**Background**

Integrators who automate small-lot assembly need a free-standing robot with two arms, cameras and hands. It works at a bench built for people and is wheeled to another when the job changes. Each buyer fits it to one customer's site, with that customer's guards, parts and sometimes tools.

**Goals**

- Handle 3 kg with each arm, at least 600 mm from shoulder to fingertips, with both hands meeting over the bench.
- Hold small parts 5 to 30 mm across without changing tools, and press them home with 40 N.
- Find parts by sight, and feel a contact of 1 N.
- Adjust working height by at least 250 mm. This happens only at job changes.
- Leave no cables outside the arms to catch on fixtures.

**Constraints**

- 40 robots a year, with a build cost of about EUR 50,000.
- Mass up to 230 kg. It must pass a 900 mm door with its arms folded, and be no deeper than 1,250 mm.
- 230 V single phase, 1,500 W.
- Indoor halls, two shifts. Screws and dust fall around the bench.
- The tool face follows ISO 9409-1-31.5-4-M5, so that other tools fit.
- The site's guard and outside stop button must connect to a two-channel stop. Hands keep their grip in a stop.
- If power fails, every arm joint holds 1.5 times its worst load.
- Gaps that close on a finger stay at 25 mm or more (ISO 13854).
- It must not tip in its hardest stop with both arms stretched and loaded.

The maker is a small robot builder with its own machining, welding and assembly. Suppliers nearby offer mouldings, castings of all kinds, printing, sheet work, extrusions, gears, heat treatment, circuit boards and coating.

---

**What 3 kg costs at each joint**

1. *Load case.* The arm measures 270 + 225 mm from shoulder to wrist and 230 mm on to the grip point, 725 mm in all. There, 3 kg loads the shoulder with 3 × 9.81 × 0.725 = 21 N m. The arm's own weight brings this to an estimated 55 N m. By the same estimate the elbow holds 26 N m and the wrist 10.

**Two arms that stay out of each other's way**

2. *Seven axes an arm.* With six, the hand's position fixes the elbow's, and the elbows block each other when both hands meet. The seventh lets an elbow swing aside.

3. *Shoulders 45° forward.* The first axes are level and point half forward, so the shoulders stand 410 mm apart and 145 mm ahead of the waist. Pointed sideways, they would stand 530 mm apart and lose those 145 mm over the bench.

4. *A turning waist.* Loaded, stretched arms have about 11 kg m² by estimate. Reaching 90°/s in 0.2 s takes 86 N m. The 400 W servo gives 1.27 × 2 × 100 × 0.7 = 178 N m, and the reducer allows 150.

**Drives inside slim limbs**

5. *Belts at J1 and the bending joints, in-line motors at the roll joints J3, J5 and J7.* All arm joints have hollow strain wave reducers. An in-line drive at the elbow would take 70 mm along its axis; reducer and pulley take 41. At the wrist it is 67 against 32. The roll joints have their length along the limb, so frameless motors sit behind their reducers.

6. *Own housings for the arms' belt motors.* The elbow motor lies across the upper arm. A cased servo with brake, about 97 mm long, would end at the cover and leave no room for plugs. A frameless 36 mm set in a milled housing, with a flat brake and ring encoder, takes 70 mm.

7. *Torque.*

| Joint | Load, N m | Rated, N m | Limit |
|---|---|---|---|
| J1, J2 | 55 | 0.48 × 1.5 × 120 × 0.7 = 60 | motor |
| J3 | 26 | 0.30 × 160 × 0.7 = 33.6, so 33 | motor |
| J4 | 26 | 34 | reducer |
| J5, J6 | 10 | 14 | motor |
| J7 | part off its axis | 3.7 | reducer |

   J7 carries 3 kg up to 3.7 / 29.4 = 0.126 m off the hand's axis.

8. *Brakes.* The elbow's single-disc brake would hold only 0.32 × 180 = 58 N m at the shoulder. J1 and J2 therefore get two discs: 0.6 × 180 = 108 N m. To hold 1.5 times their loads, the roll joints need 1.5 × 26 / 160 = 0.244 N m at J3, 1.5 × 10 / 100 = 0.15 at J5 and 1.5 × 3.7 / 100 = 0.056 at J7, so their brakes are ordered for 0.25, 0.15 and 0.06.

**Wiring through the joints**

9. *Servo drives in the limbs.* With all drives in the cart, nine leads would cross J3 in an 11 mm tube, with little room to twist. Drives in chest, upper arm and forearm leave two. Clamps and rubber grips hold the leads on both sides of each arm joint, so its twist reaches no plug.

**A hand for unlike parts**

10. *Four fingers on crossed rods.* A two-jaw gripper lets round parts roll. Here two motors move opposed jaws by rack and pinion, and the jaws' rods cross in four corner blocks. Opposite pads open from 3 to 37 mm. Square parts are held by their flats, with the hand turned 45°.

11. *Grip.* A motor gives 0.55 N m on a 4.5 mm pitch radius, or 61 N a rack. About 55% is expected to reach the fingertips, and 30 N is the rating. Each pad then presses with 21 N, and four hold 4 × 21 × 0.7 = 59 N against the part's 29 N. The corner blocks run on ball bushings to limit friction.

12. *Palm.* An M4 screw pushes a plate through 20 mm with 50 N. It stops 13 mm short of the finger pads, so a part that reaches less far into the hand is pressed by the arm, through the grip. At 25% efficiency it needs 50 × 0.0007 / (2π × 0.25) = 0.022 N m.

13. *Touch and sight.* Four quartz cells between two stiff bodies sense force. Strain gauges drift less, but need a body that flexes. Two cameras look through each head window and one through each palm.

**A cart that rolls, then stands firm**

14. *Hand-cranked lift.* A powered column costs more and would run only at job changes. A self-locking screw raises the table 300 mm on two 40 mm shafts. With an estimated 185 N m on each in a hard stop, the arms' weight included, shaft stress is 185,000 / 6,120 = 30 MPa. The M16 screw at its top must clamp with 31 kN to keep the joint shut; class 12.9 allows over 100.

15. *Feet beyond the castors.* Four toes carry levelling feet 754 mm apart lengthwise and 540 across. From estimated masses, about 550 N m resist tipping forward and 390 sideways, against an estimated 233 in the hardest stop.

16. *A shut cabinet top.* The harness rises in a 60 mm duct that slides through a wiper in the deck, so screws can't fall in beside it at any height. The lowered table stays 26 mm above the bushings.

**Making 40 a year**

- *Arm links, pedestal, chest frame:* sand-cast A356, machined at their seats. Milling an upper arm would start from a 5.8 kg block, mostly chips; dies don't pay at 80 pieces. The links are symmetric about their parting plane, so one pattern serves both arms. The sides of lift link and upper arm have draft.
- *Wrist, and the hand's plate, case, base, core and blocks:* milled 6061, as they are prismatic with many close bores.
- *Covers:* mostly PA12, sintered from powder and painted, with 2.5 to 3 mm walls in the large shells. Moulds for so many shapes don't pay. Flat covers are laser-cut sheet.
- *Drive shafts:* C45, turned, with ground seats.
- *Fingers:* investment-cast stainless steel, 320 a year; only the foot is machined.
- *Racks, jaw guides, pinions:* hardened and ground for two-shift wear.
- *Cart:* laser-cut S235 plates welded to tube posts. Both bushing seats are cut in one set-up after welding, so distortion doesn't tilt the shafts.
- *Bought:* reducers, frameless motor sets, brakes, encoders, belts, bearings, bushings, jack, cameras, supplies and safety relay.

**Assembly and service**

1. Weld the frame; fit castors, feet, bushings, jack and the wired rack.
2. Build each drive as a cartridge, with its guide tube (at J6, a sealing plug) pressed in on the bench.
3. Lower the pedestal with waist drive, table, shafts and duct; tighten the bushings once the shafts run freely.
4. Add chest frame, first drives, neck and head.
5. Build each arm outward, threading leads from their drives. Hang each belt on its flanged motor pulley and tension it at the slotted plate.
6. Add sensors and hands, then handle and screen; test the stop circuit and close the panels.

A hatch opens the waist drive. The connector under the table parts, so a new waist belt passes over the harness.

**Check against the brief**

| Target | Verdict |
|---|---|
| 3 kg at 600 mm; hands meet | Reach met: 725 mm. The load isn't shown yet: it takes an estimated 55 of the shoulder's rated 60 N m, so the links have to be weighed and this thin margin tested. With the shoulders 410 mm apart, both hands reach the middle |
| Parts 5 to 30 mm | Met: 3 to 37 mm; oblong parts touch only two of the four pads |
| Press 40 N | Met by rating, 50 N, for parts that reach 13 mm behind the pads; to be tested for shorter ones |
| Sight; 1 N contact | To be tested |
| Height 250 mm | Met: 300 mm |
| No outside arm cables | Met: every lead crosses the joints through their hollow centres |
| 230 kg | 200 kg estimated; to be weighed |
| 900 mm door | Met: 730 mm over the handle, elbows turned in |
| Depth 1,250 mm | Met: 1,101 mm in the drawn pose |
| 230 V, 1,500 W | Voltage met. The arm and waist motors' ratings add up to 2 × 630 + 400 = 1,660 W, so the controller has to limit their total; power to be tested |
| Dust, two shifts | To be tested; the cart's fan and side slots need filters, which the model lacks |
| Tool face | Met: 31.5 mm circle, four M5, 20 mm recess, 5 mm pin |
| Guard, outside stop | Provided by a rear socket and safety relay; to be tested |
| Grip in a stop | Met as drawn, as the hands' 24 V stays on; to be tested on the new brakes, once a stop cuts the motors |
| Hold 1.5 times | J1, J2: 1.96; J4: 2.6; J6: 4. Roll joints to be tested, as their brakes' ratings leave little to spare: J3: 1.54; J5: 1.5; J7: 1.62. If the arm weighs more than estimated, J3 and J5 need stronger ones |
| 25 mm gap | Met at the lift table as drawn: 26 mm; with 1 mm to spare, the stop pillars must be cut to suit each welded frame. Missed in the hands, whose jaws close fully, at the elbows, where the forearm can reach the motor cover before 140°, and at the wrists, where the force sensor all but touches the forearm at 120°: the ranges of J4 and J6 must be cut. To be tested at the arms' other joints. Hands and arms rely on the site's guard, which leaves the hands live when it opens |
| No tipping | To be tested |
| EUR 50,000 | Not costed, so quotes have to be gathered before release; sand castings, printed covers and the hand crank serve it |

Trade-offs I accept:

- Full lift takes 300 / 4 × 4 = 300 crank turns.
- Raised, the shafts bend about 2 mrad in a hard stop, which moves a stretched hand some 2 mm.
- Quartz drifts, so the sensor is zeroed before each contact move.
- Rated shoulder torque at 120°/s asks 181 W of a 150 W motor, so it suits short moves only.
- The head's two angles are set by hand.

**Hands that can drop a part or catch a finger**

- The hands have no brakes, so a mains failure may loosen the grip and drop 3 kg. Each finger motor needs a power-off brake of at least 0.8 / 160 = 0.005 N m, its gearmotor's peak before the gears. These motors end 1.5 mm from the case's wall, so the brake's place has to be worked out, and the hand may have to grow for it.
- Behind an open guard the jaws can still close on a finger. Every stop, an open guard's included, must cut power to the hands' motors, and the cart's brake-release button must free a caught finger from the new brakes; this may take another core through each arm.

Neither change is in the model that follows, and both hold up its release.

design.py (build123d, millimetres) builds the pieces and their assembly, and ends with product, the parts list, where each made piece names the folder of its shop programs. Part 1 of 6:

FILE: design.py
"""Dual-arm assembly robot: two seven-axis arms with force sensors and four-finger hands, a waist, a camera head and a lift on a cart."""

import functools
import math
from bisect import bisect
from collections import defaultdict, namedtuple
from contextlib import contextmanager
from itertools import accumulate

from build123d import *


X, Y, Z = Vector(1, 0, 0), Vector(0, 1, 0), Vector(0, 0, 1)
BOTH = (1, -1)

# ---- Axes. In a link's own frame X runs along the limb, Y is the bending axis, and z = 0 is its mirror plane.
WAIST_Z, SHOULDER_Z = 1052, 1135
J1_ROOT_X, J1_SWEEP, J1_LENGTH = 60, 45, 205
J2_OFFSET, UPPER_ARM, FOREARM = 60, 270, 225
J1_FACE, J2_FACE, J3_FACE, J4_FACE, J5_FACE, J6_FACE, J7_FACE = -140, -2, 86.5, 27, 85, 23.5, 68  # output faces
POSE = (19, -40, 47, 70.5, 131, -88, 3)
PILOT, RUN_GAP, FIT, LEAD_IN = 1.5, 0.5, 0.04, 0.5  # depth of a link's pilot recess, gap between links, play of a pilot
K7, F7 = 0.01, 0.03  # interference of a fixed bearing's seat, play of a floating one's
STOCK, PAD_STOCK = 2, 1.6  # left on castings for machining, and on their inner pads
SEAM, SHELL = 0.4, 3
LINE_W, LINE_DEPTH, ENGRAVING = 0.8, 0.5, 0.25  # a seam within one piece is a groove
MARK_D, MARK_DEPTH = 1.5, 0.8  # the two marks across each joint's gap

# ---- Drives
# The reducers are flat strain wave sets, cased to order with a crossed roller ring; their cases and screw counts are no one catalogue's
# Size 17 is the set of 60 x 12.5 with a ring of 35 x 46 x 5.
Reducer = namedtuple("Reducer", "d length nose shoulder out recess case_pcd case_m case_n out_pcd out_m out_n bearing front_bearing seal bore tube grams")
REDUCERS = {
    32: Reducer(112, 43, 96, 9, 78, 86, 104, 4, 12, 57, 8, 6, "6805", "6805", (25, 32, 4), 21, 20, 2400),
    25: Reducer(85, 37, 72, 8, 58, 64, 79, 3, 12, 42, 6, 6, "6804", "6804", (20, 26, 4), 17, 16, 1200),
    20: Reducer(70, 28, 57, 7, 45, 50, 64, 3, 6, 34, 4, 6, "6803", "6802", (15, 21, 3), 13, 12, 620),
    17: Reducer(60, 19, 48, 7, 40, 44, 54, 3, 4, 26, 3, 6, "6801", "688", (11, 16, 3), 9.6, 9, 320),
    11: Reducer(44, 16, 34, 7, 24, 28, 39, 2, 4, 18, 2.5, 4, "6800", None, (9, 13, 3), 7.6, 7, 130),
}
# Every ball bearing has two rubbing seals (2RS)
BEARINGS = {"608": (8, 22, 7), "688": (8, 16, 5), "6800": (10, 19, 5), "6801": (12, 21, 5), "6802": (15, 24, 5), "6803": (17, 26, 5), "6804": (20, 32, 7), "6805": (25, 37, 7)}
# The front bearing of every fast shaft floats. Its wave spring, fitted and free, presses harder than the wave generator's thrust: N by bearing.
SPRING_H, SPRING_FREE, SPRING_T, SPRING_LIP, SEAL_RELIEF = 1, 2, 0.3, 0.8, 0.08
PRELOADS = {"608": 40, "688": 50, "6800": 30, "6801": 50, "6802": 70, "6803": 70, "6804": 110, "6805": 160}
# reach: the shaft's length; neck: from the flange to the pulley
Servo = namedtuple("Servo", "side stator brake encoder shaft reach neck pilot pcd m ears belt")
# The arms have no room for cased servos with brakes. Their motors are built from frameless sets of 36 mm, whose length goes with the watts, and a flat brake of 39 mm.
STACKS, STACK_D, STACK_BORE, STACK_FRONT, SERVO_SPIGOT, SERVO_PCD = {150: 48, 100: 34, 50: 20}, 36, 19, 7, 2, 31
SHIELD, BRAKE, ENCODER = 6.2, 10, 5
# Each flat brake holds at least its motor's rated torque: the shoulder's have two friction discs, with a fixed plate between them. discs: their faces, from the brake's front
FlatBrake = namedtuple("FlatBrake", "name length torque watts discs grams disc_grams")
SINGLE_BRAKE, TWIN_BRAKE = FlatBrake("Brake", 14, 0.32, 3, ((-12.5, -9.5),), 80, 6), FlatBrake("Twin brake", 17, 0.6, 6, ((-12, -9.5), (-15.5, -13)), 90, 5)
FLAT_BRAKES = {150: TWIN_BRAKE, 100: SINGLE_BRAKE, 50: SINGLE_BRAKE}
SERVOS = {watts: Servo(40, STACK_FRONT + stack + RUN_GAP + SHIELD, FLAT_BRAKES[watts].length, 8, 8, 13, 4.5, 30, 46, 3, 25.5, 6) for watts, stack in STACKS.items()}
SERVOS[400], SERVO_FLANGE = Servo(60, 70, 36, 20, 14, 30, 15.5, 50, 70, 4, 37, 10), 7  # the waist's is bought: standard 60 mm flange, 126 long with its brake
Belt = namedtuple("Belt", "size watts teeth length on_posts")
BELTS = {"waist": Belt(32, 400, 48, 201, True), "J1": Belt(25, 150, 36, 222, True), "J2": Belt(25, 150, 36, 237, False),
         "J4": Belt(20, 100, 32, 366, False), "J6": Belt(17, 50, 30, 249, False)}
RATIOS = {32: 100, 25: 120, 20: 160, 17: 100, 11: 100}
ROLL_BRAKES = {20: 0.25, 17: 0.15, 11: 0.06}  # N m, to hold 1.5 times the worst load of J3, J5 and J7
BELT_PITCH, MOTOR_TEETH, BELT_BACK = 3, 24, 1
Frameless = namedtuple("Frameless", "d bore length wall brake pcd watts grams")
FRAMELESS = {20: Frameless(50, 30, 16, 2.5, 42, 36, 100, 90), 17: Frameless(38, 24, 22, 2.5, 33, 28, 50, 85), 11: Frameless(30, 18, 15, 1.75, 30, 24.5, 30, 34)}
SPIGOT, CAP_FLANGE, HOUSING_FLANGE, SEAT_WALL, MOTOR_PLATE = 1.8, 4, 3, 8, 3
J1_MOTOR_RISE, FLAT = 15, 0.4
TUBE_NOSE, TUBE_WALL = {32: 10, 25: 10, 20: 6, 17: 6, 11: 4}, 0.5
CAP_SEAL_W, GUARD_T, PACK_PILOT = 5, 1, 0.8
# The arms' servo drives lie near their motors. Each axis is a module of 35 x 30 x 11.5 under a carrier board, on which plugs and fuses take 4.5 more.
# sunk: how far the case hangs below its feet. Sockets are listed across the rear edge, the front edge and the underside.
ArmDrive = namedtuple("ArmDrive", "axes sunk rear front under")
ARM_DRIVES = {"Chest drive": ArmDrive(3, 0, ("J1 motor", "trunk", "signal", "J1 encoder"), ("J3 encoder", "J3 motor", "power", "signal", "J2 motor", "J2 encoder"), ()),
              "Upper arm drive": ArmDrive(2, 0, ("J4 motor", "power", "signal", "J4 encoder"), ("J5 motor", "wrist power", "signal", "J5 encoder"), ()),
              "Forearm drive": ArmDrive(2, 12, (), ("J7 encoder", "hand", "J7 motor"), ("J6 motor", "J6 encoder", "wrist power", "signal"))}
DRIVE_LENGTH, DRIVE_AXIS_W, DRIVE_H, DRIVE_FOOT, SOCKET_WEB, SOCKET_H = 38, 31, 19, 3, 1.5, 15.5
DRIVE_EAR, DRIVE_EAR_Y, UNDER_SOCKETS, CLAMP_X, CLAMP_W = 7, 24, (10, 26), 30.5, 7
GRIP_SEAT, GRIP_RIM = 5, 1.5
# Width and height of the plugs at the drives; each goes through the guide tubes of its lead, the largest first
PLUGS = {"trunk": (9, 4.5), "power": (9, 4.5), "wrist power": (5, 3), "signal": (6.5, 3.5), "hand": (4.5, 3), "motor": (6.5, 3.5), "encoder": (4.5, 3)}

# ---- Pedestal. Rows: height, front, back, half width, fullness in front and behind, widening toward the back.
TABLE_Z, PEDESTAL_TOP, PEDESTAL_WALL = 712, 1055, 6
PEDESTAL = [(712, -84, 232, 190, 3, 3, 0.14), (740, -82, 212, 175, 3, 3, 0.14), (783, -80, 182, 150, 3, 3, 0.13), (843, -77, 138, 116, 3.2, 3, 0.1),
            (886, -76, 108, 97, 3.3, 3, 0.05), (927, -76, 94, 89, 3.3, 3, 0), (1010, -76, 91, 88, 3.2, 3, 0), (1028, -80, 93, 92, 2.8, 2.7, 0),
            (1046, -91, 99, 104, 2.5, 2.3, 0), (1055, -92, 100, 105, 2.5, 2.3, 0)]
STUD_X, STUD_Z, STUD_FLOOR = 58, (913, 817), -56
POCKET_X, POCKETS_Z = 42, ((882, 946), (794, 850))
BUTTON_Z, SLOT_Z = 902, 861
PANEL_W, PANEL_Z, PANEL_FRONT, PANEL_SEAT = 62, (765, 936), -84, -72
HATCH_Y, HATCH_Z, HATCH_HALF, HATCH_RIM, HATCH_T = 102, (903, 1003), 58, 11, 2
FOOT_BOLTS = [(s * x, y) for s in BOTH for x, y in ((135, -25), (156, 160))]

# ---- Chest. Rows: height, then the radius at every 22.5 degrees from the front to the back.
CHEST = [(1058, 92, 98, 106, 107, 105, 106, 106, 102, 100), (1085, 93, 99, 105, 106, 105, 108, 109, 105, 103), (1105, 93, 99, 104, 107, 113, 125, 128, 120, 114),
         (1125, 93, 99, 103, 110, 131, 152, 154, 140, 132), (1160, 90, 96, 101, 110, 132, 153, 155, 141, 133), (1187, 82, 87, 95, 106, 129, 151, 153, 139, 131),
         (1202, 70, 74, 82, 95, 114, 132, 134, 122, 115), (1214, 58, 62, 70, 79, 87, 94, 95, 88, 83), (1222, 52, 56, 64, 68, 67, 69, 68, 62, 58)]
CHEST_SPLIT, CHEST_SCREW_X, CHEST_SCREW_Z = -50, 59, 1173
NECK_RIM, THROAT_HALF = 2.5, 28
FRAME_FRONT, FRAME_BACK, FRAME_TOP, FRAME_FLOOR = -55, -45, 1184, 10
SPINE_T, SPINE_BOLTS_Z, SPINE_TAIL, BACK_SCREWS_Z = 15, (1112, 1140, 1168), 60, (1138, 1168)

# ---- Neck. Rows: a point of the throat line, one of the nape line, half width.
NECK = [(-52, 1222, 58, 1222, 66), (-49, 1238, 54, 1242, 60), (-53, 1265, 46, 1277, 57), (-64, 1294, 30, 1316, 55), (-82, 1320, 2, 1355, 54),
        (-106, 1339, -40, 1390, 54), (-135, 1354, -95, 1416, 54), (-165, 1364, -160, 1431, 54)]
NECK_SCREWS = [(-60, 1330), (-128, 1376)]
NECK_SEAM = 1  # both shells seat on the spine before they meet, also where its plate is thin
TILT_Y, TILT_Z, TILT_R, TILT_HALF, TILT_RANGE, INDEX_R = -165, 1398, 38, 66, 35, 17

# ---- Head. Rows from the middle outward: x, half depth, height.
HEAD_Y, HEAD_Z, STRIP_Z, LOBE_X, WINDOW_D = -275, 1378, (1386, 1396), 92, 40
HEAD = [(0, 27, 64), (30, 27, 64), (46, 28, 70), (62, 36, 85), (78, 42, 96), (94, 44, 100), (112, 40, 96), (124, 31, 84), (131, 21, 58), (135, 11, 34), (136.5, 5, 22)]
CAMERA_Z, CAMERA_PLATE, CAMERA_PITCH, CAMERA_H = 1410, 4, 23, 22
HEAD_SCREWS = [(s * x, y) for s in BOTH for x, y in ((52, 12), (112, 21))]
LAMPS = [(-100, -31), (-35, -17), (35, -17), (100, -31)]
LAMP_SCREWS, LAMP_Z = [(-20, -12), (20, -12)], 1386
LAMP_BOARD = [(-108, -35), (-76, -35), (-56, -21), (56, -21), (76, -35), (108, -35), (108, -23), (78, -23), (60, -2), (-60, -2), (-78, -23), (-108, -23)]

# ---- Arm links
BARREL_R, BARREL_Y, BELT_END_X, BELT_END_R, SHOULDER_COVER = 46, (-62, 25), -76, 38, 16
SHOULDER_ROOT, ROOT_PCD, ROOT_SCREWS = -130, 93, (68, 90, 112, 248, 270, 292)
# Rows: x, y from and to, half height, fullness at each of the two.
LIFT_LINK = [(-46, 12, 38, 6, 2.4, 2.4), (-43, 0, 52, 17, 2.6, 2.6), (-35, -18, 72, 30, 2.8, 2.8), (-20, -32, 90, 41, 3, 3), (0, -35, 101, 46, 3, 3),
             (25, -15, 102, 45, 2.6, 2.6), (50, 12, 103, 44, 2.2, 2.2), (70, 16, 104, 44, 2, 2), (87, 16, 104, 44, 2, 2)]
CAP_Y, CAP_SLANT, CAP_D, CAP_HOLE, CAP_WALL = 83, 23, 70, 64, 8
UPPER = [(83, -44, 44, 44, 2, 2), (88, -44, 47, 44, 2, 2.1), (96, -44, 58, 44, 2.1, 3), (106, -44, 68, 44, 2.3, 5), (120, -44, 75, 44, 2.4, 7.5),
         (200, -44, 77, 44, 2.4, 8), (270, -44, 77, 44, 2.4, 8)]
ELBOW_R, PLATE_Y, MOTOR_COVER_X, MOTOR_COVER_Y = 44, (35, 62), 98, 22
SCOOP = [(138, -60), (157, -27, 25), (167, PLATE_Y[0], 16), (330, PLATE_Y[0]), (330, -60)]
ELBOW_Y, ELBOW_COVER, ELBOW_NOSE, ELBOW_NOSE_HALF, NECK_R = (-36, 34.5), 13, 52, 37, 32
FOREARM_Y, FOREARM_HALF, CROTCH_X, BELT_REAR_X, CHEEK_R, SIDE_COVER = (-38.5, 56.5), 38, 166, 142, 36, 1.5
WRIST_HALF, WRIST_DEEP, WRIST_TOP, WRIST_COVER, WRIST_COVER_END, SLEEVE_D = 25, 26, -30, 12, 52, 31

# ---- Force sensor and hand: heights run from the wrist centre toward the fingertips.
SENSOR_D, CELL_H, CELL_T, CELL_PCD, SENSOR_BOARD_H, SENSOR_LID_H, TOOL_H = 76, 72, 5, 44, 88, 96, 102
TOOL_PCD, TOOL_RECESS = 31.5, 20  # ISO 9409-1-31.5-4-M5
HAND_W, CASE_H, BASE_H, MOTOR_H, BLOCK_H, JAW_END, CORNER_END, TIP_H = 83, 110, 132, 144, 150, 193, 196, 238
CORE_W, BLOCK_W, JAW_W, STROKE, OPENED, PALM_STROKE = 44, 21, 40, 12, 6, 20
MODULE, PINION_TEETH, PINION_X, RACK_D, RACK_Y, RACK_OUT, RACK_IN, GUIDE_Y, PALM_PIN_X = 0.5, 18, 15.71, 6, 7, 55, 8, -9, -15.5
Jaw = namedtuple("Jaw", "rack guide rods")
JAWS = {"X": Jaw(157, 180.5, (165.5, 188)), "Y": Jaw(169, 188, (157, 179.5))}

# ---- Handle and screen
BAR_Y, BAR_Z, BAR_HALF, BAR_D, STAY_X, STAY_D, TEE_X, TEE_FOOT = 396, 967, 365, 25, 172, 18, (130, 222), 873
STAY_Z, STAY_END, STAY_BEND = 686, 190, 54
SCREEN_W, SCREEN_Z, SCREEN_Y, BRACKET_X, BRACKET_T, COLLAR = 280, (907, 1142), (424, 460), 107, 10, (46, 10)

# ---- Cart and lift. The cut edges of plates and panels are broken 0.3 on both sides
CART_HALF, CART_Y, BASE_Z, DECK_Z, POST, POST_INSET, PANEL_T = 300, (-215, 445), (113, 125), (610, 620), 40, 30, 1.5
TABLE_HALF, TABLE_Y, TABLE_T = 205, (-90, 250), 12
LIFT, GUIDE_AT, GUIDE_D, GUIDE_SEAT = 300, (120, 70), 40, 3
BUSH_D, BUSH_LENGTH, BUSH_RISE, BUSH_FLANGE, BUSH_FLANGE_D, BUSH_PCD, BUSH_FACING = 65, 218, 54, 13, 101, 83, 1  # the table stays 26 over the bushings: ISO 13854 asks 25 for a finger
JACK_Y, WORM_X, WORM_Z, JACK_LEAD, JACK_RATIO = 110, 30, 572, 4, 4
RACK_T, POST_WALL = 5, 5
FLOOR = -17  # among these heights; the assembly stands with it at zero

PITCH = {2: 0.4, 2.5: 0.45, 3: 0.5, 4: 0.7, 5: 0.8, 6: 1, 8: 1.25, 10: 1.5, 12: 1.75, 16: 2}
CLEAR = {2: 2.4, 2.5: 2.9, 3: 3.4, 4: 4.5, 5: 5.5, 6: 6.6, 8: 9, 10: 11, 12: 13.5, 16: 17.5}


# ================================================================ Places, sketches and features

def at(point, way=Z, x=None):
    """A place whose z points along way."""
    way = Vector(way)
    return Location(Plane(point, x or (Y if abs(way.X) > 0.99 else X - way * X.dot(way)), way))


def across(y, x=0, z=0, way=1):
    """A place on a link's side, facing along its bending axis."""
    return at((x, y, z), Y * way)


def along(x, y=0, z=0, way=1):
    return at((x, y, z), X * way)


def up(z, x=0, y=0, way=1):
    return at((x, y, z), Z * way)


def bolt_circle(place, pcd, count, start=0):
    angles = [start + k * 360 / count for k in range(count)] if isinstance(count, int) else count
    return [place * Rot(0, 0, a) * Pos(pcd / 2, 0, 0) for a in angles]


def sunk(places, depth):
    return [p * Pos(0, 0, -depth) for p in places]


def behind(places, depth):
    """The same holes, seen from the far side of a wall."""
    return [p * Pos(0, 0, -depth) * Rot(180, 0, 0) for p in places]


def polar(r, degrees):
    return r * math.cos(math.radians(degrees)), r * math.sin(math.radians(degrees))


def shape(*corners):
    """A sketch through corners (x, y) or (x, y, radius)."""
    if sum(a[0] * b[1] - a[1] * b[0] for a, b in zip(corners, (*corners[1:], corners[0]))) < 0:
        corners = corners[::-1]
    with BuildSketch() as sketch:
        Polygon(*[c[:2] for c in corners], align=None)
        for x, y, r in (c for c in corners if len(c) == 3):
            fillet(sketch.vertices().sort_by_distance((x, y, 0))[0], r)
    return sketch.face()


def mirrored(*half):
    """A sketch that is symmetric about its x axis."""
    return shape(*half, *[(c[0], -c[1], *c[2:]) for c in half[::-1] if c[1]])


def rect(x0, x1, y0, y1, r=0):
    return shape(*[(x, y, r) if r else (x, y) for x, y in ((x0, y0), (x1, y0), (x1, y1), (x0, y1))])


def square(side, r=0):
    return rect(-side / 2, side / 2, -side / 2, side / 2, r)


def disc(d, x=0, y=0):
    return Face(Wire.make_circle(d / 2, Plane((x, y, 0))))


def track(x0, r0, x1, r1):
    """Two circles on the x axis and their tangents."""
    turn = math.degrees(math.acos((r0 - r1) / (x1 - x0)))
    (ax, ay), (bx, by) = polar(r0, turn), polar(r1, turn)
    with BuildSketch() as sketch:
        with BuildLine():
            ThreePointArc((x0 + ax, ay), (x0 - r0, 0), (x0 + ax, -ay))
            Line((x0 + ax, -ay), (x1 + bx, -by))
            ThreePointArc((x1 + bx, -by), (x1 + r1, 0), (x1 + bx, by))
            Line((x1 + bx, by), (x0 + ax, ay))
        make_face()
    return sketch.face()


def prism(sketch, z0, z1, place=Location()):
    return place * Solid.extrude(Pos(0, 0, z0) * sketch, Z * (z1 - z0))


def block(x0, x1, y0, y1, z0, z1):
    return Solid.make_box(abs(x1 - x0), abs(y1 - y0), abs(z1 - z0), Plane((min(x0, x1), min(y0, y1), min(z0, z1))))


def spun(profile, place=Location()):
    """The solid that a profile of (radius, z) sweeps about z."""
    return place * Solid.revolve(Plane.XZ * shape(*profile), 360, Axis.Z)


def pad(sketch, z0, z1, place=Location(), mode=Mode.ADD):
    extrude(place * Pos(0, 0, z0) * sketch, z1 - z0, dir=Plane(place).z_dir, mode=mode)


def sleeve(bore, d, z0, z1):
    return [(bore / 2, z0), (d / 2, z0), (d / 2, z1), (bore / 2, z1)]


def broken(profile, size=0.3):
    """A turned profile with its outer corners chamfered as lead-ins."""
    points = [Vector(*p) for p in profile]
    hand = sum(a.cross(b).Z for a, b in zip(points, points[1:] + points[:1]))
    out = []
    for a, p, b in zip(points[-1:] + points, points, points[1:] + points[:1]):
        sharp = p.X > 0 and (p - a).cross(b - p).Z * hand > 0 and abs((p - a).dot(b - p)) < 1e-9 and min((p - a).length, (b - p).length) > 2.5 * size
        out += [p + (a - p).normalized() * size, p + (b - p).normalized() * size] if sharp else [p]
    return [(round(p.X, 4), round(p.Y, 4)) for p in out]


def remove(*solids):
    add(list(solids), mode=Mode.SUBTRACT)


def keep(solid):
    add(solid, mode=Mode.INTERSECT)


# Machined features. Each stands on a place whose z points out of the metal, and is noted for the piece's programs.
Cut = namedtuple("Cut", "kind place d depth through sketch lead", defaults=(False, None, 0))
NOTED = [[]]


def piece(make):
    """Builds a piece once; make_<piece>.cuts(...) lists its machined features."""
    @functools.cache
    def built(*sizes):
        NOTED.append([])
        return make(*sizes), NOTED.pop()

    @functools.wraps(make)
    def solid(*sizes):
        return built(*sizes)[0]

    solid.cuts = lambda *sizes: built(*sizes)[1]
    return solid


def turn(profile):
    revolve(Plane.XZ * shape(*profile), Axis.Z)
    NOTED[-1].append(Cut("turn", Location(), 0, 0, sketch=profile))


def blank(sketch, z0, z1, place=Location(), cutouts=()):
    """The outline that a piece is milled or laser-cut to."""
    sketch = sketch.cut(*cutouts).face() if cutouts else sketch
    pad(sketch, z0, z1, place)
    NOTED[-1].append(Cut("blank", place * Pos(0, 0, z1), 0, z1 - z0, True, sketch))


def pointed(d, depth):
    return [(d / 2, -depth), (0, -depth - d / 2 / math.tan(math.radians(70)))]


def holes(kind, places, d, depth, through, profile):
    tool = spun([(0, 0), *profile])
    remove(*[p * tool for p in places])
    NOTED[-1] += [Cut(kind, p, d, depth, through) for p in places]


def drilled(places, d, depth, through=True):
    holes("drill", places, d, depth, through, [(d / 2, 0), *pointed(d, depth)])


def reamed(places, d, depth, through=True):
    floor = pointed(d, depth) if through else [(d / 2, -depth), (d / 2 - 0.1, -depth), *pointed(d - 0.2, depth + 0.7)]
    holes("ream", places, d, depth, through, [(d / 2, 0), *floor])


def tapped(places, m, depth, through=False):
    core = m - PITCH[m]
    floor = [(0, -depth)] if through else [(core / 2, -depth), *pointed(core, depth + 2 * PITCH[m])]
    holes("tap", places, m, depth, through, [(m / 2, 0), (m / 2, -depth), *floor])


def counterbored(places, d, depth):
    holes("counterbore", places, d, depth, False, [(d / 2, 0), (d / 2, -depth), (0, -depth)])


def zero_marks(*places):
    """In line at the joint's zero, they tell the motor's turn; its encoder gives the angle within that turn."""
    holes("mark", sunk(places, -1), MARK_D, MARK_DEPTH + 1, False, [(MARK_D / 2, 0), *pointed(MARK_D, MARK_DEPTH + 1)])


def bored(place, d, depth, through=False, lead=LEAD_IN):
    """A seat that fits, with a lead-in at its mouth."""
    remove(spun([(0, 0), (d / 2 + lead, 0), *([(d / 2, -lead)] if lead else []), (d / 2, -depth), (0, -depth)], place))
    NOTED[-1].append(Cut("bore", place, d, depth, through, disc(d), lead))


def milled(place, sketch, depth, through=False):
    pad(sketch, -depth, 0, place, Mode.SUBTRACT)
    NOTED[-1].append(Cut("pocket", place, 0, depth, through, sketch))


def faced(place, sketch, stock=STOCK):
    milled(place * Pos(0, 0, stock + 0.5), sketch, stock + 0.5)


def engraved(place, length):
    """A V-groove along the place's y."""
    pad(shape((-ENGRAVING, 0), (0, -ENGRAVING), (ENGRAVING, 0)), -length / 2, length / 2, place * FRONT, Mode.SUBTRACT)
    NOTED[-1].append(Cut("line", place, length, ENGRAVING))


def seam_line(*points):
    """A strip along points that rise in y."""
    return shape(*[(x - LINE_W / 2, y) for x, y in points], *[(x + LINE_W / 2, y) for x, y in points[::-1]])


# Sculpted bodies

def section(x, y0, y1, half, n0, n1, widen=0):
    """The outline across X: y0 to y1 wide and 2 x half high; n 2 is an ellipse, 8 nearly square. Both halves lean in from z = 0 by their draft."""
    spans, lean, edges = 16, 0.02, []
    for side in BOTH:
        fine = []
        for k in range(401):
            c, s = math.cos(k * math.pi / 400), math.sin(k * math.pi / 400) * (k < 400)
            n = n1 if c > 0 else n0
            v, rise = math.copysign(abs(c) ** (2 / n), c), s ** (2 / n)
            fine.append(Vector(x, (y0 + y1) / 2 + ((y1 - y0) / 2 - lean * half * rise) * v, side * half * rise * (1 + widen * v)))
        run = [0, *accumulate((b - a).length for a, b in zip(fine, fine[1:]))]
        spots = [(bisect(run, s := run[-1] * k / spans) - 1, s) for k in range(1, spans)]
        points = [fine[0], *(fine[i] + (fine[i + 1] - fine[i]) * ((s - run[i]) / (run[i + 1] - run[i])) for i, s in spots), fine[-1]]
        ways = [Vector(0, -lean, way * side).normalized() * (run[-1] / spans) for way in BOTH]
        edges.append(Edge.make_spline(points, ways, parameters=list(range(spans + 1)), scale=False))
    return Wire(edges)


def even(rows, count):
    """Rows at even steps, on curves that pass through the given ones and never overshoot them."""
    steps = [math.hypot(b[0] - a[0], max(abs(v - u) for u, v in zip(a[1:], b[1:]))) for a, b in zip(rows, rows[1:])]
    rates = [[(v - u) / h for u, v in zip(a, b)] for a, b, h in zip(rows, rows[1:], steps)]
    slopes = [rates[0], *([2 * p * q / (p + q) if p * q > 0 else 0 for p, q in zip(a, b)] for a, b in zip(rates, rates[1:])), rates[-1]]
    out = []
    for i in range(count):
        s, k = i * sum(steps) / (count - 1), 0
        while k < len(steps) - 1 and s > steps[k]:
            s, k = s - steps[k], k + 1
        t, h = s / steps[k], steps[k]
        out.append([(1 + 2 * t) * (1 - t) ** 2 * a + t * (1 - t) ** 2 * h * p + t * t * (3 - 2 * t) * b + t * t * (t - 1) * h * q
                    for a, b, p, q in zip(rows[k], rows[k + 1], slopes[k], slopes[k + 1])])
    return out


def inside(rows, wall, signs):
    """The rows of the room within a wall; signs says which way each size moves."""
    out = []
    for k, row in enumerate(rows):
        a, b = rows[max(k - 1, 0)], rows[min(k + 1, len(rows) - 1)]
        moved = [row[i] + sign * wall * min(math.hypot(1, (b[i] - a[i]) / (b[0] - a[0])), 4) for i, sign in enumerate(signs, 1)]
        out.append((row[0], *moved, *row[len(signs) + 1:]))
    return out


def longer(rows, by):
    return [(rows[0][0] - by, *rows[0][1:]), *rows[1:-1], (rows[-1][0] + by, *rows[-1][1:])]


def lofted(rows, count=24, place=Location()):
    return Solid.make_loft([place * section(*row) for row in even(rows, count)])


def shoulder_axes(side):
    """Where J1 and J2 cross, with J1 at zero; side 1 is the robot's left."""
    c, s = polar(1, J1_SWEEP)
    out = Vector(side * c, -s, 0)
    return Location(Plane(Vector(side * J1_ROOT_X, 0, SHOULDER_Z) + out * J1_LENGTH, out, -side * Z))


def arm_frames(side):
    """The frames of the seven links."""
    frame, frames = shoulder_axes(side), []
    shifts = (Pos(), Pos(), Pos(0, J2_OFFSET, 0), Pos(UPPER_ARM, 0, 0), Pos(), Pos(FOREARM, 0, 0), Pos())
    for k, (shift, angle) in enumerate(zip(shifts, POSE)):
        frame = frame * shift * (Rot(0, -side * angle, 0) if k % 2 else Rot(-side * angle, 0, 0))
        frames.append(frame)
    return frames


UPRIGHT = Location(Plane((0, 0, 0), Z, -X))
FRONT, SIDE = at((0, 0, 0), -Y), along(0)  # sketches in x, z and in y, z
HEAD_AT, HATCH_AT = Pos(0, HEAD_Y, 0), at((0, HATCH_Y, 0), Y, -X)
TILT_AT = along(0, TILT_Y, TILT_Z)
CAP_AT = Pos(0, CAP_Y, 0) * Rot(0, 0, CAP_SLANT) * across(0)


# ================================================================ The skin

def pedestal_pockets(grow=0):
    """The four stud pockets, and the two long recesses that run from them down the flare."""
    cuts = []
    for s in BOTH:
        (a0, a1), (b0, b1) = POCKETS_Z
        cuts.append(prism(rect(s * (POCKET_X - grow), s * 130, a0 - grow, a1 + grow, 4), -STUD_FLOOR - grow, 110, FRONT))
        lower = shape((s * (POCKET_X - grow), b0 - grow, 4), (s * (76 + grow), b0 - grow, 4), (s * (76 + grow), b1 - 12 - grow, 2), (s * 130, b1 - 12 - grow), (s * 130, b1 + grow), (s * (POCKET_X - grow), b1 + grow, 4))
        cuts.append(prism(lower, -STUD_FLOOR - grow, 110, FRONT))
        groove = shape((s * (83 - grow), b1 - 6), (s * (93 + grow), b1 - 6), (s * (146 + grow), TABLE_Z - 20), (s * (122 - grow), TABLE_Z - 20))
        cuts.append(prism(groove, 42 - grow, 110, FRONT))
    return cuts


def panel_outline(gap=0):
    half = PANEL_W / 2 + gap
    return shape((-half, PANEL_Z[0] - gap, 7 + gap), (half, PANEL_Z[0] - gap, 7 + gap), (half, PANEL_Z[1] + gap, half - 1), (-half, PANEL_Z[1] + gap, half - 1))


def hatch_outline(less, r=0):
    return rect(less - HATCH_HALF, HATCH_HALF - less, HATCH_Z[0] + less, HATCH_Z[1] - less, r)


@functools.cache
def pedestal_skin():
    with BuildPart() as skin:
        add(lofted(longer(PEDESTAL, STOCK), 34, UPRIGHT))
        for pocket in pedestal_pockets():
            remove(pocket)
        pad(panel_outline(-STOCK), STOCK - PANEL_SEAT, 110, FRONT, Mode.SUBTRACT)
        pad(hatch_outline(0, 6), -40, 0, HATCH_AT)
    return skin.part


def chest_ring(z, *radii):
    points = [(*polar(r, 22.5 * k - 90), z) for k, r in enumerate(radii + radii[-2:0:-1])]
    return Wire([Edge.make_spline(points[8:] + points[:8], periodic=True, parameters=list(range(17)))])


def chest_loft(rows):
    return Solid.make_loft([chest_ring(*row) for row in even(rows, 22)])


def chest_boss(side, wall=0):
    end = SHOULDER_ROOT - 1
    return spun([(0, end - 55), (64 - wall, end - 55), (56 - wall, end - 22, 60), (54 - wall, end + wall), (0, end + wall)], shoulder_axes(side) * SIDE * Rot(0, 0, 180))


@functools.cache
def chest_skin():
    with BuildPart() as skin:
        add(chest_loft(CHEST))
        add([chest_boss(side) for side in BOTH])
    return skin.part


@functools.cache
def neck_skin(wall=0):
    rings = []
    for k, (fy, fz, by, bz, half) in enumerate(even(NECK, 18)):
        drop = Z * (1 if wall and k == 0 else 0)
        throat, nape = Vector(0, fy, fz) - drop, Vector(0, by, bz) - drop
        way = (nape - throat).normalized()
        rings.append(Plane((throat + nape) / 2, X.cross(way), way) * section(0, wall - half, half - wall, (nape - throat).length / 2 - wall, 3, 3))
    barrel = [(0, wall - TILT_HALF), (TILT_R - wall, wall - TILT_HALF, 12 - wall), (TILT_R - wall, TILT_HALF - wall, 12 - wall), (0, TILT_HALF - wall)]
    with BuildPart() as skin:
        add(Solid.make_loft(rings))
        add(spun(barrel, TILT_AT * Rot(0, 0, 180)))
    return skin.part


@functools.cache
def head_skin(wall=0):
    half = [(x * (1 - wall / HEAD[-1][0] * 1.15), max(deep - wall * 1.1, 2.5), high - wall * 1.3) for x, deep, high in HEAD]
    rows = [(x, -deep, deep, high + 4, 2.6, 2.6) for x, deep, high in [(-x, d, h) for x, d, h in half[:0:-1]] + half]
    return lofted(rows, 45, HEAD_AT * Pos(0, 0, HEAD_Z - 4))


@functools.cache
def hood_skin(wall=0):
    """The throat between head and neck; its rows run forward from the tilt axis."""
    rows = [(0, -35, 34, 57, 5, 5), (30, -33, 34, 56, 5, 5), (60, -20, 32, 53, 5, 5), (78, -14, 28, 48, 5, 5)]
    return lofted(longer(inside(rows, wall, (1, -1, -1)), wall), 10, Location(Plane((0, TILT_Y, TILT_Z), -Y, -X)))


def belt_case(less=0):
    return track(BELT_END_X, BELT_END_R - less, 0, BARREL_R - less)


ROOT_HOLES = bolt_circle(along(SHOULDER_ROOT + 8), ROOT_PCD, ROOT_SCREWS)


@functools.cache
def shoulder_skin():
    x, (y0, y1) = SHOULDER_ROOT, BARREL_Y
    with BuildPart() as skin:
        pad(belt_case(), y0 - STOCK, -6, across(0))
        pad(disc(2 * BARREL_R), -6, y1 + STOCK, across(0))
        add(spun([(0, x - STOCK), (51, x - STOCK), (51, x + 12, 12), (45, x + 30, 50), (43, -12), (0, -12)], SIDE))
        remove(*[prism(track(0, 4, 12, 4.5), 0, 60, at(p.position, X, Z * p.position.Z)) for p in ROOT_HOLES])
    return skin.part


@functools.cache
def lift_link_skin():
    with BuildPart() as skin:
        add(lofted(LIFT_LINK))
        remove(block(-60, 50, -60, BARREL_Y[1] + 1 - STOCK, -60, 60), prism(square(200), STOCK, 60, CAP_AT))
        pad(disc(66), J2_FACE - PILOT - STOCK, 30, across(0))
    return skin.part


def round_end(row, radius):
    """Rows that close a limb in a barrel about Y."""
    x, y0, y1, half, *full = row
    return [(x + radius * math.sin(math.radians(a)), y0, y1, half * math.cos(math.radians(a)), *full) for a in (12, 24, 36, 48, 60, 72, 83)]


@functools.cache
def upper_skin():
    with BuildPart() as skin:
        add(lofted(UPPER + round_end(UPPER[-1], ELBOW_R), 36))
        pad(shape(*SCOOP), -60, 60, mode=Mode.SUBTRACT)
    return skin.part


def elbow_outline(less=0, nose=ELBOW_NOSE_HALF):
    r, (tx, tz) = ELBOW_R - less, polar(ELBOW_R - less, 82)
    with BuildSketch() as sketch:
        with BuildLine():
            ThreePointArc((tx, tz), (-r, 0), (tx, -tz))
            FilletPolyline((tx, -tz), (ELBOW_NOSE - less, less - nose), (ELBOW_NOSE - less, nose - less), (tx, tz), radius=max(9 - less, 3))
        make_face()
    return sketch.face()


ELBOW_END = J5_FACE - PILOT - RUN_GAP


@functools.cache
def elbow_skin():
    with BuildPart() as skin:
        pad(elbow_outline(), ELBOW_Y[0] - STOCK, ELBOW_Y[1] + STOCK, across(0))
        add(spun([(0, 44), (35.5, 44), (NECK_R, 66, 60), (NECK_R, ELBOW_END + STOCK), (0, ELBOW_END + STOCK)], SIDE))
    return skin.part


def thin_cheek(less=0):
    """The forearm's outline on its cable side."""
    half, r = FOREARM_HALF - less, 27 - less
    return mirrored((115 + less, half, 12 - less), (190 - less / 3, half, 15), (207 - less / 3, r, 15), (FOREARM + r, r, r - 0.5))


def thick_cheek(less=0):
    return track(BELT_REAR_X, FOREARM_HALF - 0.5 - less, FOREARM, CHEEK_R - less)


def crotch(less=0):
    half = WRIST_HALF + RUN_GAP - less
    return rect(CROTCH_X + less, 290, -half, half, 5.2 - less)


@functools.cache
def forearm_skin():
    x = J5_FACE - PILOT - STOCK
    with BuildPart() as skin:
        pad(thin_cheek(), FOREARM_Y[0] - STOCK, 34, across(0))
        pad(thick_cheek(), 20, FOREARM_Y[1] + STOCK, across(0))
        add(spun([(0, x), (NECK_R, x), (NECK_R, 95, 16), (37, 107, 6), (37, 128), (0, 128)], SIDE))
        pad(crotch(STOCK), -50, 50, mode=Mode.SUBTRACT)
    return skin.part


# ================================================================ Standard parts

CAP_HEADS = {2: (3.8, 1.5), 2.5: (4.5, 2), 3: (5.5, 2.5), 4: (7, 3), 5: (8.5, 4), 6: (10, 5), 8: (13, 6), 10: (16, 8), 12: (18, 10), 16: (24, 14)}
NUTS = {4: (7, 3.2), 5: (8, 4.7), 16: (24, 14.8)}
BUTTON_HEADS = {2.5: (4.7, 1.5, 1.5), 3: (5.7, 1.65, 2), 4: (7.6, 2.2, 2.5), 5: (9.5, 2.75, 3)}


def hexagon(flats):
    return shape(*[polar(flats / math.sqrt(3), 60 * k) for k in range(6)])


@piece
def make_screw(standard, m, length):
    with BuildPart() as part:
        shank = [(0, -length), (m / 2, -length), (m / 2, 0)]
        if standard == "ISO4762":
            head, key = CAP_HEADS[m]
            turn(shank + [(head / 2, 0), (head / 2, m), (0, m)])
            pad(hexagon(key), 0.45 * m, m, mode=Mode.SUBTRACT)
        elif standard == "ISO7380":
            head, high, key = BUTTON_HEADS[m]
            turn(shank + [(head / 2, 0), (0.46 * head, 0.4 * high), (0.22 * head, high), (0, high)])
            pad(hexagon(key), 0.4 * high, high, mode=Mode.SUBTRACT)
        elif standard == "TAPPING":
            turn(shank + [(2.75, 0), (2.75, 1.4), (1.8, 2.4), (0, 2.4)])
        else:
            turn(shank + [(0, 0)])
            pad(hexagon(m / 2), -0.4 * min(length, 1.3 * m), 0, mode=Mode.SUBTRACT)
    return part.part


@piece
def make_ring(bore, d, z0, z1):
    with BuildPart() as part:
        turn(sleeve(bore, d, z0, z1))
    return part.part


@piece
def make_bearing_ring(number, outer):
    bore, d, wide = BEARINGS[number]
    split, gap = round(bore + 0.32 * (d - bore), 1) / 2, 0.05 * outer
    race = [(split + gap, 0), (split + gap, wide / 4 + gap), (split - 0.5 + gap, wide / 4 + gap)]
    back = d / 2 if outer else bore / 2
    with BuildPart() as part:
        turn([(back, 0), *race, *[(r, wide - z) for r, z in race[::-1]], (back, wide)])
    return part.part


@piece
def make_o_ring(bore, cord=1):
    with BuildPart() as part:
        Torus((bore + cord) / 2, cord / 2)
    return part.part


@piece
def make_lip_seal(bore, d, wide):
    lip, back = (bore - SEAL_RELIEF) / 2 - 0.02, bore / 2 + 0.6
    with BuildPart() as part:
        turn([(lip, 0.8), (back, 0), (d / 2 + 0.04, 0), (d / 2 + 0.04, wide), (back, wide), (lip, 1.6)])
    return part.part


@piece
def make_wave_spring(d):
    """Four waves, from the bearing's face at z = 0 to the seat's floor; it is drawn 0.2 into the ring that it presses."""
    low, rise = -0.2, SPRING_H + 0.2 - SPRING_T
    section = sleeve(d - 4.2, d - 0.4, low, low + SPRING_T)
    rims = [Edge.make_spline([(*polar(r, a), z + rise * math.sin(math.radians(2 * a)) ** 2) for a in range(0, 360, 15)], periodic=True) for r, z in section]
    with BuildPart() as part:
        add(Solid(Shell([Face.make_surface_from_curves(a, b) for a, b in zip(rims, rims[1:] + rims[:1])])))
    return part.part


@piece
def make_lock_nut():
    with BuildPart() as part:
        pad(hexagon(16), 0, 8.4)
        turn([(0, 8.4), (7.5, 8.4), (6.4, 11.4), (0, 11.4)])
        pad(disc(10), 0, 12, mode=Mode.SUBTRACT)
    return part.part


@piece
def make_nut(m):
    flats, high = NUTS[m]
    with BuildPart() as part:
        pad(hexagon(flats), 0, high)
        pad(disc(m), 0, high, mode=Mode.SUBTRACT)
    return part.part


@piece
def make_ring_terminal():
    with BuildPart() as part:
        pad(track(0, 6, 14, 2.5), 0, 1)
        pad(disc(5, 0, 2.6), 10, 18, SIDE)
        pad(disc(5.3), 0, 1, mode=Mode.SUBTRACT)
    return part.part


@piece
def make_grommet(hole, wall):
    r = hole / 2
    with BuildPart() as part:
        turn([(r - 2.5, 1), (r + 2, 1), (r + 2, 0), (r, 0), (r, -wall), (r + 1, -wall), (r + 1, -wall - 0.9), (r - 2.5, -wall - 0.9)])
    return part.part


# ================================================================ Drives. z = 0 is the output face, and the motor lies toward -z.

def case_holes(size, place, z):
    r = REDUCERS[size]
    return bolt_circle(place * Pos(0, 0, z), r.case_pcd, r.case_n, 45 if r.case_n == 4 else 0)


def output_holes(size, place, z):
    r = REDUCERS[size]
    return bolt_circle(place * Pos(0, 0, z), r.out_pcd, r.out_n, 180 / r.out_n)


def dowel_d(size):
    return 3 if size >= 20 else 2


def o_ring_bore(size):
    return REDUCERS[size].recess + 3


def cap_hub(size):
    """Diameter and length of a bearing cap behind the reducer; the large ones hold a lip seal before their bearing."""
    return BEARINGS[REDUCERS[size].bearing][1] + (13 if size == 32 else 10), 14 if size >= 25 else CAP_FLANGE


def pulley_top(size):
    return -REDUCERS[size].length - (16.5 if size >= 25 else 5)


def pulley_width(belt):
    return SERVOS[belt.watts].belt + 2


def pitch_radius(teeth):
    return teeth * BELT_PITCH / (2 * math.pi)


def tip_radius(teeth):
    return round(pitch_radius(teeth) - 0.38, 2)


def centres(belt):
    large, small = pitch_radius(belt.teeth), pitch_radius(MOTOR_TEETH)
    free = belt.length - math.pi * (large + small)
    return round((free + math.sqrt(free ** 2 - 8 * (large - small) ** 2)) / 4, 2)


def motor_face(belt, place):
    """The motor's flange, with z along its shaft."""
    top, back = pulley_top(belt.size), SERVOS[belt.watts].neck
    if belt.on_posts:
        return place * Pos(centres(belt), 0, top - pulley_width(belt) - back)
    return place * Pos(centres(belt), 0, top + back) * Rot(180, 0, 0)


def post_length(belt):
    return round(pulley_width(belt) + SERVOS[belt.watts].neck + 1.5)


def motor_post(belt):
    m = SERVOS[belt.watts].m
    return CLEAR[m], 2 * m + 2, post_length(belt)


def motor_feet(belt, place):
    """Where the motor plate, or its posts, are screwed to the link."""
    z = pulley_top(belt.size) + MOTOR_PLATE + 1.5
    return [place * up(z, centres(belt), s * SERVOS[belt.watts].ears, -1) for s in BOTH]


def output_seat(size, place, wall):
    """On the driven link: pilot recess, bolt holes, dowel hole and cable way."""
    r = REDUCERS[size]
    bored(place * up(-PILOT, way=-1), r.out + FIT, PILOT, lead=0.3)
    drilled(behind(output_holes(size, place, 0), 0), CLEAR[r.out_m], wall)
    drilled([place * up(0, way=-1)], r.tube + 0.5, wall)
    reamed([place * up(0, r.out_pcd / 2, way=-1)], dowel_d(size) + 0.02, wall)


def drive_seat(size, place, mouth, thread):
    """On the carrying link: the bore and tapped shoulder of a drive with its motor in line."""
    r = REDUCERS[size]
    bored(place * up(mouth), r.d + 0.1, mouth + r.length + HOUSING_FLANGE)
    tapped(case_holes(size, place, -r.length - HOUSING_FLANGE), r.case_m, thread)


def side_drive_seat(belt, place, deck):
    """In a side plate: a reducer that goes in from the belt's side, and its motor's window."""
    r = REDUCERS[belt.size]
    milled(place * up(-r.length - 8, way=-1), disc(r.d + 1), r.length + 8 - r.shoulder)
    bored(place * up(-r.shoulder, way=-1), r.nose + FIT, r.shoulder, True)
    tapped(behind(case_holes(belt.size, place, 0), r.shoulder), r.case_m, r.shoulder, True)
    motor_window(belt, place, deck)


def motor_window(belt, place, deck):
    milled(motor_face(belt, place), square(SERVOS[belt.watts].side + 1.5, 4.5), deck, True)
    tapped(motor_feet(belt, place), SERVOS[belt.watts].m, deck, True)


@piece
def make_circular_spline(size):
    """The rigid ring, with the outer ring of the crossed roller bearing and its lip seal."""
    r, groove = REDUCERS[size], o_ring_bore(size) / 2
    back = -r.length
    with BuildPart() as part:
        turn([(r.out / 2 + 0.05, -2), (r.nose / 2, -2), (r.nose / 2, -r.shoulder), (r.d / 2, -r.shoulder), (r.d / 2, back), (groove + 1.3, back), (groove + 1.3, back + 0.8),
              (groove, back + 0.8), (groove, back), (r.recess / 2, back), (r.recess / 2, back + 2), (r.out / 2 + 1.1, back + 2), (r.out / 2 + 1.1, back / 2 + 1.1), (r.out / 2 + 0.05, back / 2 + 1.1)])
        drilled(case_holes(size, Pos(), -r.shoulder), CLEAR[r.case_m], r.length)
    return part.part


def front_seats(size):
    """Diameter and depth of each step in the back of the output flange, for the input shaft's floating bearing with its spring, and the seal."""
    r = REDUCERS[size]
    seal = (r.seal[1], r.seal[2] + RUN_GAP)
    if not r.front_bearing:
        return [seal]
    _, d, wide = BEARINGS[r.front_bearing]
    return [(d + F7, wide + SPRING_H), seal if seal[0] < d else (d - 3, RUN_GAP)]


def seal_level(size):
    r = REDUCERS[size]
    return sum(deep for d, deep in front_seats(size) if round(d) > r.seal[1]) - r.length / 2


@piece
def make_flexspline(size):
    """The toothed cup, with the inner ring of the crossed roller bearing as its output flange."""
    r = REDUCERS[size]
    hole, half = r.tube / 2 - 0.015, -r.length / 2
    seats, z = [], half
    for d, deep in front_seats(size):
        seats += [(d / 2, z), (d / 2, z + deep)]
        z += deep
    with BuildPart() as part:
        turn([(hole + 0.3, 0), (r.out / 2, 0), (r.out / 2, half + 1), (r.out / 2 + 1, half + 1), (r.out / 2 + 1, 2.5 - r.length), (r.out / 2 + 0.5, 2.5 - r.length),
              (r.out / 2 + 0.5, half), *seats, (hole, z), (hole, -0.3)])
        counterbored(output_holes(size, Pos(), 0), r.out_m, -half - 0.5)
        counterbored([up(0, r.out_pcd / 2)], dowel_d(size), 3)
    return part.part


def journal(size):
    return BEARINGS[REDUCERS[size].bearing][0]


def cam_seat(size):
    """The wave generator's bore, whose flat passes over the shaft's nose."""
    return journal(size) + 2 * (size >= 25)

def flatted_bore(d):
    """The bore of a hub that the shaft drives by its flat."""
    return (disc(d + 0.04) & rect(-d, d / 2 - FLAT + 0.02, -d, d)).face()


def shaft_flat(d, z0, z1):
    milled(along(d / 2 + FLAT), rect(-9, 9, z0, z1), 2 * FLAT)


@piece
def make_wave_generator(size):
    """The oval cam in its thin bearing."""
    r = REDUCERS[size]
    with BuildPart() as part:
        with BuildSketch(Plane.XY.offset(3 - r.length)):
            Ellipse(r.out / 2 + 0.45, r.out / 2 - 0.1)
        extrude(amount=min(r.length / 2 - 3.5, 10))
        pad(flatted_bore(cam_seat(size)), -r.length, 0, mode=Mode.SUBTRACT)
    return part.part


def tight_seat(bore):
    """A shaft's radius in a bearing's inner ring, k5 to m5."""
    return bore / 2 + (0.003 if bore < 10 else 0.005)


def shaft_nose(size, sealed=True, borne=False):
    """A shaft's profile from its front end to the wave generator's seat. The seal's land is a little thinner, so that the front bearing passes it untouched."""
    r, shoulder, lands = REDUCERS[size], -REDUCERS[size].length / 2, []
    if sealed:
        lands.append(((r.seal[0] - SEAL_RELIEF) / 2, seal_level(size) + r.seal[2]))
    if borne:
        bore, _, wide = BEARINGS[r.front_bearing]
        lands.append((tight_seat(bore), shoulder + wide))
    ends = [z for _, z in lands[1:]] + [shoulder]
    return [(sealed * r.bore / 2, lands[0][1]), *[(radius, z) for (radius, start), end in zip(lands, ends) for z in (start, end)], (cam_seat(size) / 2 + 0.005, shoulder)]


def guard_feet(axis):
    """In the drive's frame: on the shoulder's deck within the belt's loop, or on the elbow drive's bearing cap."""
    z = -REDUCERS[BELTS[axis].size].length - CAP_FLANGE
    return [up(z - SEAT_WALL, x, way=-1) for x in (28, 45)] if axis == "J2" else [up(z, 0, s * 21.5, -1) for s in BOTH]


@piece
def make_bearing_cap(size):
    r, (hub, long) = REDUCERS[size], cap_hub(size)
    outer, wide = BEARINGS[r.bearing][1] - K7, BEARINGS[r.bearing][2]
    floor, spigot = SPIGOT - wide * (2 if size >= 25 else 1), (r.recess - FIT) / 2
    rear = [(hub / 2, -CAP_FLANGE), (hub / 2, -long)] if size >= 25 else []
    with BuildPart() as part:
        turn(broken([(outer / 2, SPIGOT), (spigot, SPIGOT), (spigot, 0), (r.d / 2, 0), (r.d / 2, -CAP_FLANGE), *rear, (outer / 2 - 1.5, -long), (outer / 2 - 1.5, floor), (outer / 2, floor)]))
        drilled(case_holes(size, Pos(), 0), CLEAR[r.case_m], CAP_FLANGE)
        if size == BELTS["J4"].size:
            tapped([Pos(0, 0, r.length) * p for p in guard_feet("J4")], 2, 3.5)
    return part.part


@piece
def make_input_shaft(size, end):
    """It runs in a bearing on each side of the wave generator; the rear one locates it."""
    r, hollow = REDUCERS[size], size > 17
    seat, cam, collar = tight_seat(journal(size)), cam_seat(size) / 2 + 0.005, SPIGOT - r.length
    shoulder = collar - BEARINGS[r.bearing][2]
    rear = [(cam, collar), (cam, shoulder), (seat, shoulder)] if size >= 25 else [(seat, collar)]
    with BuildPart() as part:
        turn(broken([*shaft_nose(size, hollow, True), (cam, 3 - r.length), (cam + 1, 3 - r.length), (cam + 1, collar), *rear, (seat, end), (hollow * r.bore / 2, end)]))
        shaft_flat(cam_seat(size), 3 - r.length, 6 - r.length / 2)
        shaft_flat(journal(size), end - 6, pulley_top(size) - 1)
    return part.part


def tube_bore(size):
    return REDUCERS[size].tube - 2 * TUBE_WALL


@piece
def make_guide_tube(size, end):
    """Thin stainless tube, which keeps the leads off the spinning shaft."""
    d = REDUCERS[size].tube
    with BuildPart() as part:
        turn(sleeve(d - 2 * TUBE_WALL, d, end, TUBE_NOSE[size]))
    return part.part


@piece
def make_pulley_guard(axis):
    """A fixed roof over the pulleys that the leads cross; its rounded mouth covers the guide tube's edge."""
    belt, feet = BELTS[axis], guard_feet(axis)
    under, rim, bore = belt_tube_end(belt) - RUN_GAP, tip_radius(belt.teeth) + 3, tube_bore(belt.size)
    roofs = [track(0, rim, centres(belt), tip_radius(MOTOR_TEETH) + 3)] if axis == "J2" else [disc(2 * rim), rect(-6, 6, -26, 26, 4)]
    with BuildPart() as part:
        for roof in roofs:
            pad(roof, under - GUARD_T, under)
        for x, y, z in (foot.position for foot in feet):
            pad(disc(8, x, y), under, z)
        if axis == "J2":
            pad((roofs[0] - track(0, rim - 2, centres(belt), tip_radius(MOTOR_TEETH) + 1) - rect(centres(belt), 100, -9, 9)).face(), under - 4, under - GUARD_T)
        remove(spun([(0, under), (bore, under), (bore, under - GUARD_T, 0.9 * GUARD_T), (bore + 2, under - GUARD_T), (bore + 2, under - 2 * GUARD_T), (0, under - 2 * GUARD_T)]))
        screw_wells(feet, 2, 3)
    return part.part


@piece
def make_pulley(teeth, bore, width, flanged):
    tip = tip_radius(teeth)
    with BuildPart() as part:
        with BuildSketch():
            Circle(tip)
            with PolarLocations(tip - 0.2, teeth):
                Circle(0.92, mode=Mode.SUBTRACT)
        extrude(amount=-width)
        if flanged:
            pad(disc(2 * tip + 3.6), -0.8, 0)
            pad(disc(2 * tip + 3.6), -width, 0.8 - width)
        pad(disc(bore + 0.03), -width, 0, mode=Mode.SUBTRACT)
        counterbored([along(tip, 0, -width / 2)], 3, tip - bore / 2 + 0.5)
    return part.part


@piece
def make_belt(belt):
    large, small, far = tip_radius(belt.teeth), tip_radius(MOTOR_TEETH), centres(belt)
    with BuildPart() as part:
        pad(track(0, large + BELT_BACK, far, small + BELT_BACK), 1 - pulley_width(belt), -1)
        pad(track(0, large, far, small), -pulley_width(belt), 0, mode=Mode.SUBTRACT)
    return part.part


def flange_holes(watts, place=Location()):
    return bolt_circle(place, SERVOS[watts].pcd, 2 if watts in STACKS else 4, 45)


@piece
def make_servo_stator(watts):
    s = SERVOS[watts]
    with BuildPart() as part:
        pad(square(s.side, 5), -SERVO_FLANGE, 0)
        pad(square(s.side, 29), -s.stator, -SERVO_FLANGE)
        pad(disc(s.pilot), 0, 2.5)
        remove(spun([(0, 3), (s.shaft / 2 + 0.03, 3), (s.shaft / 2 + 0.03, -8), (s.side / 4 + 0.4, -8), (s.side / 4 + 0.4, 6 - s.stator), (s.shaft / 2 + 0.03, 6 - s.stator), (s.shaft / 2 + 0.03, -s.stator), (0, -s.stator)]))
        counterbored(flange_holes(watts), CLEAR[s.m], SERVO_FLANGE)
    return part.part


@piece
def make_servo_rotor(watts):
    s = SERVOS[watts]
    tip, tail = s.reach, -s.stator - s.brake - 6
    with BuildPart() as part:
        turn([(0, tip), (s.shaft / 2, tip), (s.shaft / 2, -8.1), (s.side / 4, -8.1), (s.side / 4, 6.1 - s.stator), (s.shaft / 2, 6.1 - s.stator), (s.shaft / 2, tail), (0, tail)])
        remove(block(s.shaft / 2 - FLAT, s.shaft, -9, 9, 4, tip))
    return part.part


@piece
def make_servo_brake(watts):
    s = SERVOS[watts]
    with BuildPart() as part:
        pad(disc(s.side - 1), -s.stator - s.brake, -s.stator)
        pad(disc(s.shaft + 0.2), -s.stator - s.brake, -s.stator, mode=Mode.SUBTRACT)
    return part.part


def servo_sockets(watts):
    """The keyed sockets for power with brake, and for the encoder."""
    s = SERVOS[watts]
    return [at((0, way * (s.side / 2 - 5), -s.stator - s.brake - s.encoder / 2), Y * way) for way in BOTH]


@piece
def make_servo_encoder(watts):
    s = SERVOS[watts]
    top = -s.stator - s.brake
    with BuildPart() as part:
        pad(disc(s.side - 14), top - s.encoder, top)
        for socket in servo_sockets(watts):
            pad(shape((-6, -4), (6, -4), (6, 2), (4, 4), (-6, 4)), -5, 0, socket)
        pad(disc(s.shaft + 0.2), top - 7, top, mode=Mode.SUBTRACT)
    return part.part


ARM_SERVO, SERVO_BEARINGS, SERVO_ROOM, SERVO_EAR = SERVOS[50], ("608", "688"), 22, 2


def servo_shield_holes(z):
    return bolt_circle(up(z, way=-1), ARM_SERVO.pcd, 2, 45)


@piece
def make_servo_housing(watts):
    """z = 0 is its flange. Stator and front bearing have their seats bored from behind, in one holding."""
    s, d = SERVOS[watts], BEARINGS[SERVO_BEARINGS[0]][1]
    end = SHIELD - s.stator - SERVO_SPIGOT
    with BuildPart() as part:
        blank(square(s.side, 5), end, 2.5)
        milled(up(2.5), (square(s.side + 2) - disc(s.pilot)).face(), 2.5)
        milled(up(2.5), disc(d - 4), 2, True)
        tapped(flange_holes(watts), s.m, 6.5)
        bored(up(end, way=-1), STACK_D + FIT, -end - STACK_FRONT, lead=0.3)
        bored(up(-STACK_FRONT, way=-1), d + F7, STACK_FRONT + RUN_GAP + SPRING_H, lead=0.3)
        tapped(servo_shield_holes(end), s.m, 7.5)
    return part.part


@piece
def make_servo_shield():
    _, d, wide = BEARINGS[SERVO_BEARINGS[1]]
    with BuildPart() as part:
        blank(square(ARM_SERVO.side, 5), -SHIELD, 0)
        milled(up(0), (square(ARM_SERVO.side + 2) - disc(STACK_D)).face(), SERVO_SPIGOT)
        bored(up(0), d - K7, wide, lead=0.3)
        milled(up(-wide), disc(d - 3), SHIELD - wide, True)
        drilled(behind(servo_shield_holes(-SERVO_SPIGOT), 0), CLEAR[ARM_SERVO.m], SHIELD - SERVO_SPIGOT)
        tapped(bolt_circle(Pos(), SERVO_PCD, 2), 2, SHIELD, True)
        drilled([up(0, 0, SERVO_PCD / 2)], CLEAR[2], SHIELD)  # for the stator's lead
    return part.part


@piece
def make_servo_shaft(watts):
    s = SERVOS[watts]
    seat, front, rear, tail = tight_seat(s.shaft), RUN_GAP - STACK_FRONT, SHIELD - s.stator, CODE_RING[0] - s.stator - s.brake
    with BuildPart() as part:
        turn(broken([(0, s.reach), (seat, s.reach), (seat, front), (seat + 1, front), (seat + 1, rear), (seat, rear), (seat, tail), (0, tail)]))
        shaft_flat(s.shaft, s.neck, s.reach + 6)
        shaft_flat(s.shaft, tail - 6, FLAT_BRAKES[watts].discs[0][1] + 1 - s.stator)
    return part.part


@piece
def make_flat_brake(brake):
    """Coil, springs and armature round the friction discs, with a pilot into the shield and one for the encoder."""
    hole, long = ARM_SERVO.shaft / 2 + 0.5, brake.length
    front, rear, rim, room = (BEARINGS[SERVO_BEARINGS[1]][1] - 3 - FIT) / 2, (SERVO_ROOM - FIT) / 2, (ARM_SERVO.side - 1) / 2, SERVO_PCD / 2 - 1.8
    rooms = [corner for z0, z1 in brake.discs[::-1] for corner in ((hole, z0 - 0.1), (room, z0 - 0.1), (room, z1 + 0.1), (hole, z1 + 0.1))]
    with BuildPart() as part:
        turn([(hole, PACK_PILOT), (front, PACK_PILOT), (front, 0), (rim, 0), (rim, -long), (rear, -long), (rear, -long - PACK_PILOT), (hole, -long - PACK_PILOT), *rooms])
        drilled(bolt_circle(Pos(), SERVO_PCD, 4), CLEAR[2], long)
    return part.part


@piece
def make_flat_brake_disc(brake):
    """The first disc; each floats along the shaft's flat, so that the armature clamps all their faces."""
    with BuildPart() as part:
        pad((disc(SERVO_PCD - 4.2) - flatted_bore(ARM_SERVO.shaft)).face(), *brake.discs[0])
    return part.part


@piece
def make_kit_encoder():
    """The read head round the code ring, with a keyed socket for itself and one for motor and brake."""
    s = ARM_SERVO
    with BuildPart() as part:
        turn([(0, 0), (STACK_D / 2, 0), (STACK_D / 2, -SERVO_EAR), (13, -SERVO_EAR), (13, -s.encoder), (0, -s.encoder)])
        for socket in servo_sockets(50):
            pad(shape((-6, -4), (6, -4), (6, 2), (4, 4), (-6, 4)), -5, 0, up(s.stator + s.brake) * socket)
        counterbored([up(0)], SERVO_ROOM, 3.8)
        counterbored(bolt_circle(Pos(), SERVO_PCD, 2), CLEAR[2], SERVO_EAR)
    return part.part


@piece
def make_motor_plate(side):
    watts, s = next(item for item in SERVOS.items() if item[1].side == side)
    edge = side / 2 + 1
    slots = [Pos(0, way * s.ears) * track(-1.5, CLEAR[s.m] / 2, 1.5, CLEAR[s.m] / 2) for way in BOTH]
    with BuildPart() as part:
        blank(mirrored((-edge, edge - 2, 2), (-10, s.ears + s.m + 2, 2), (10, s.ears + s.m + 2, 2), (edge, edge - 2, 2)), 0, MOTOR_PLATE,
              cutouts=[disc(s.pilot + 0.3), *slots, *[p * disc(CLEAR[s.m]) for p in flange_holes(watts)]])
    return part.part


@piece
def make_spacer(bore, d, length):
    with BuildPart() as part:
        turn(broken(sleeve(bore, d, 0, length)))
    return part.part


BRAKE_DISC, CODE_RING, SHIELD_SCREW = (-8.5, -5.5), (-3.4, -1), 4
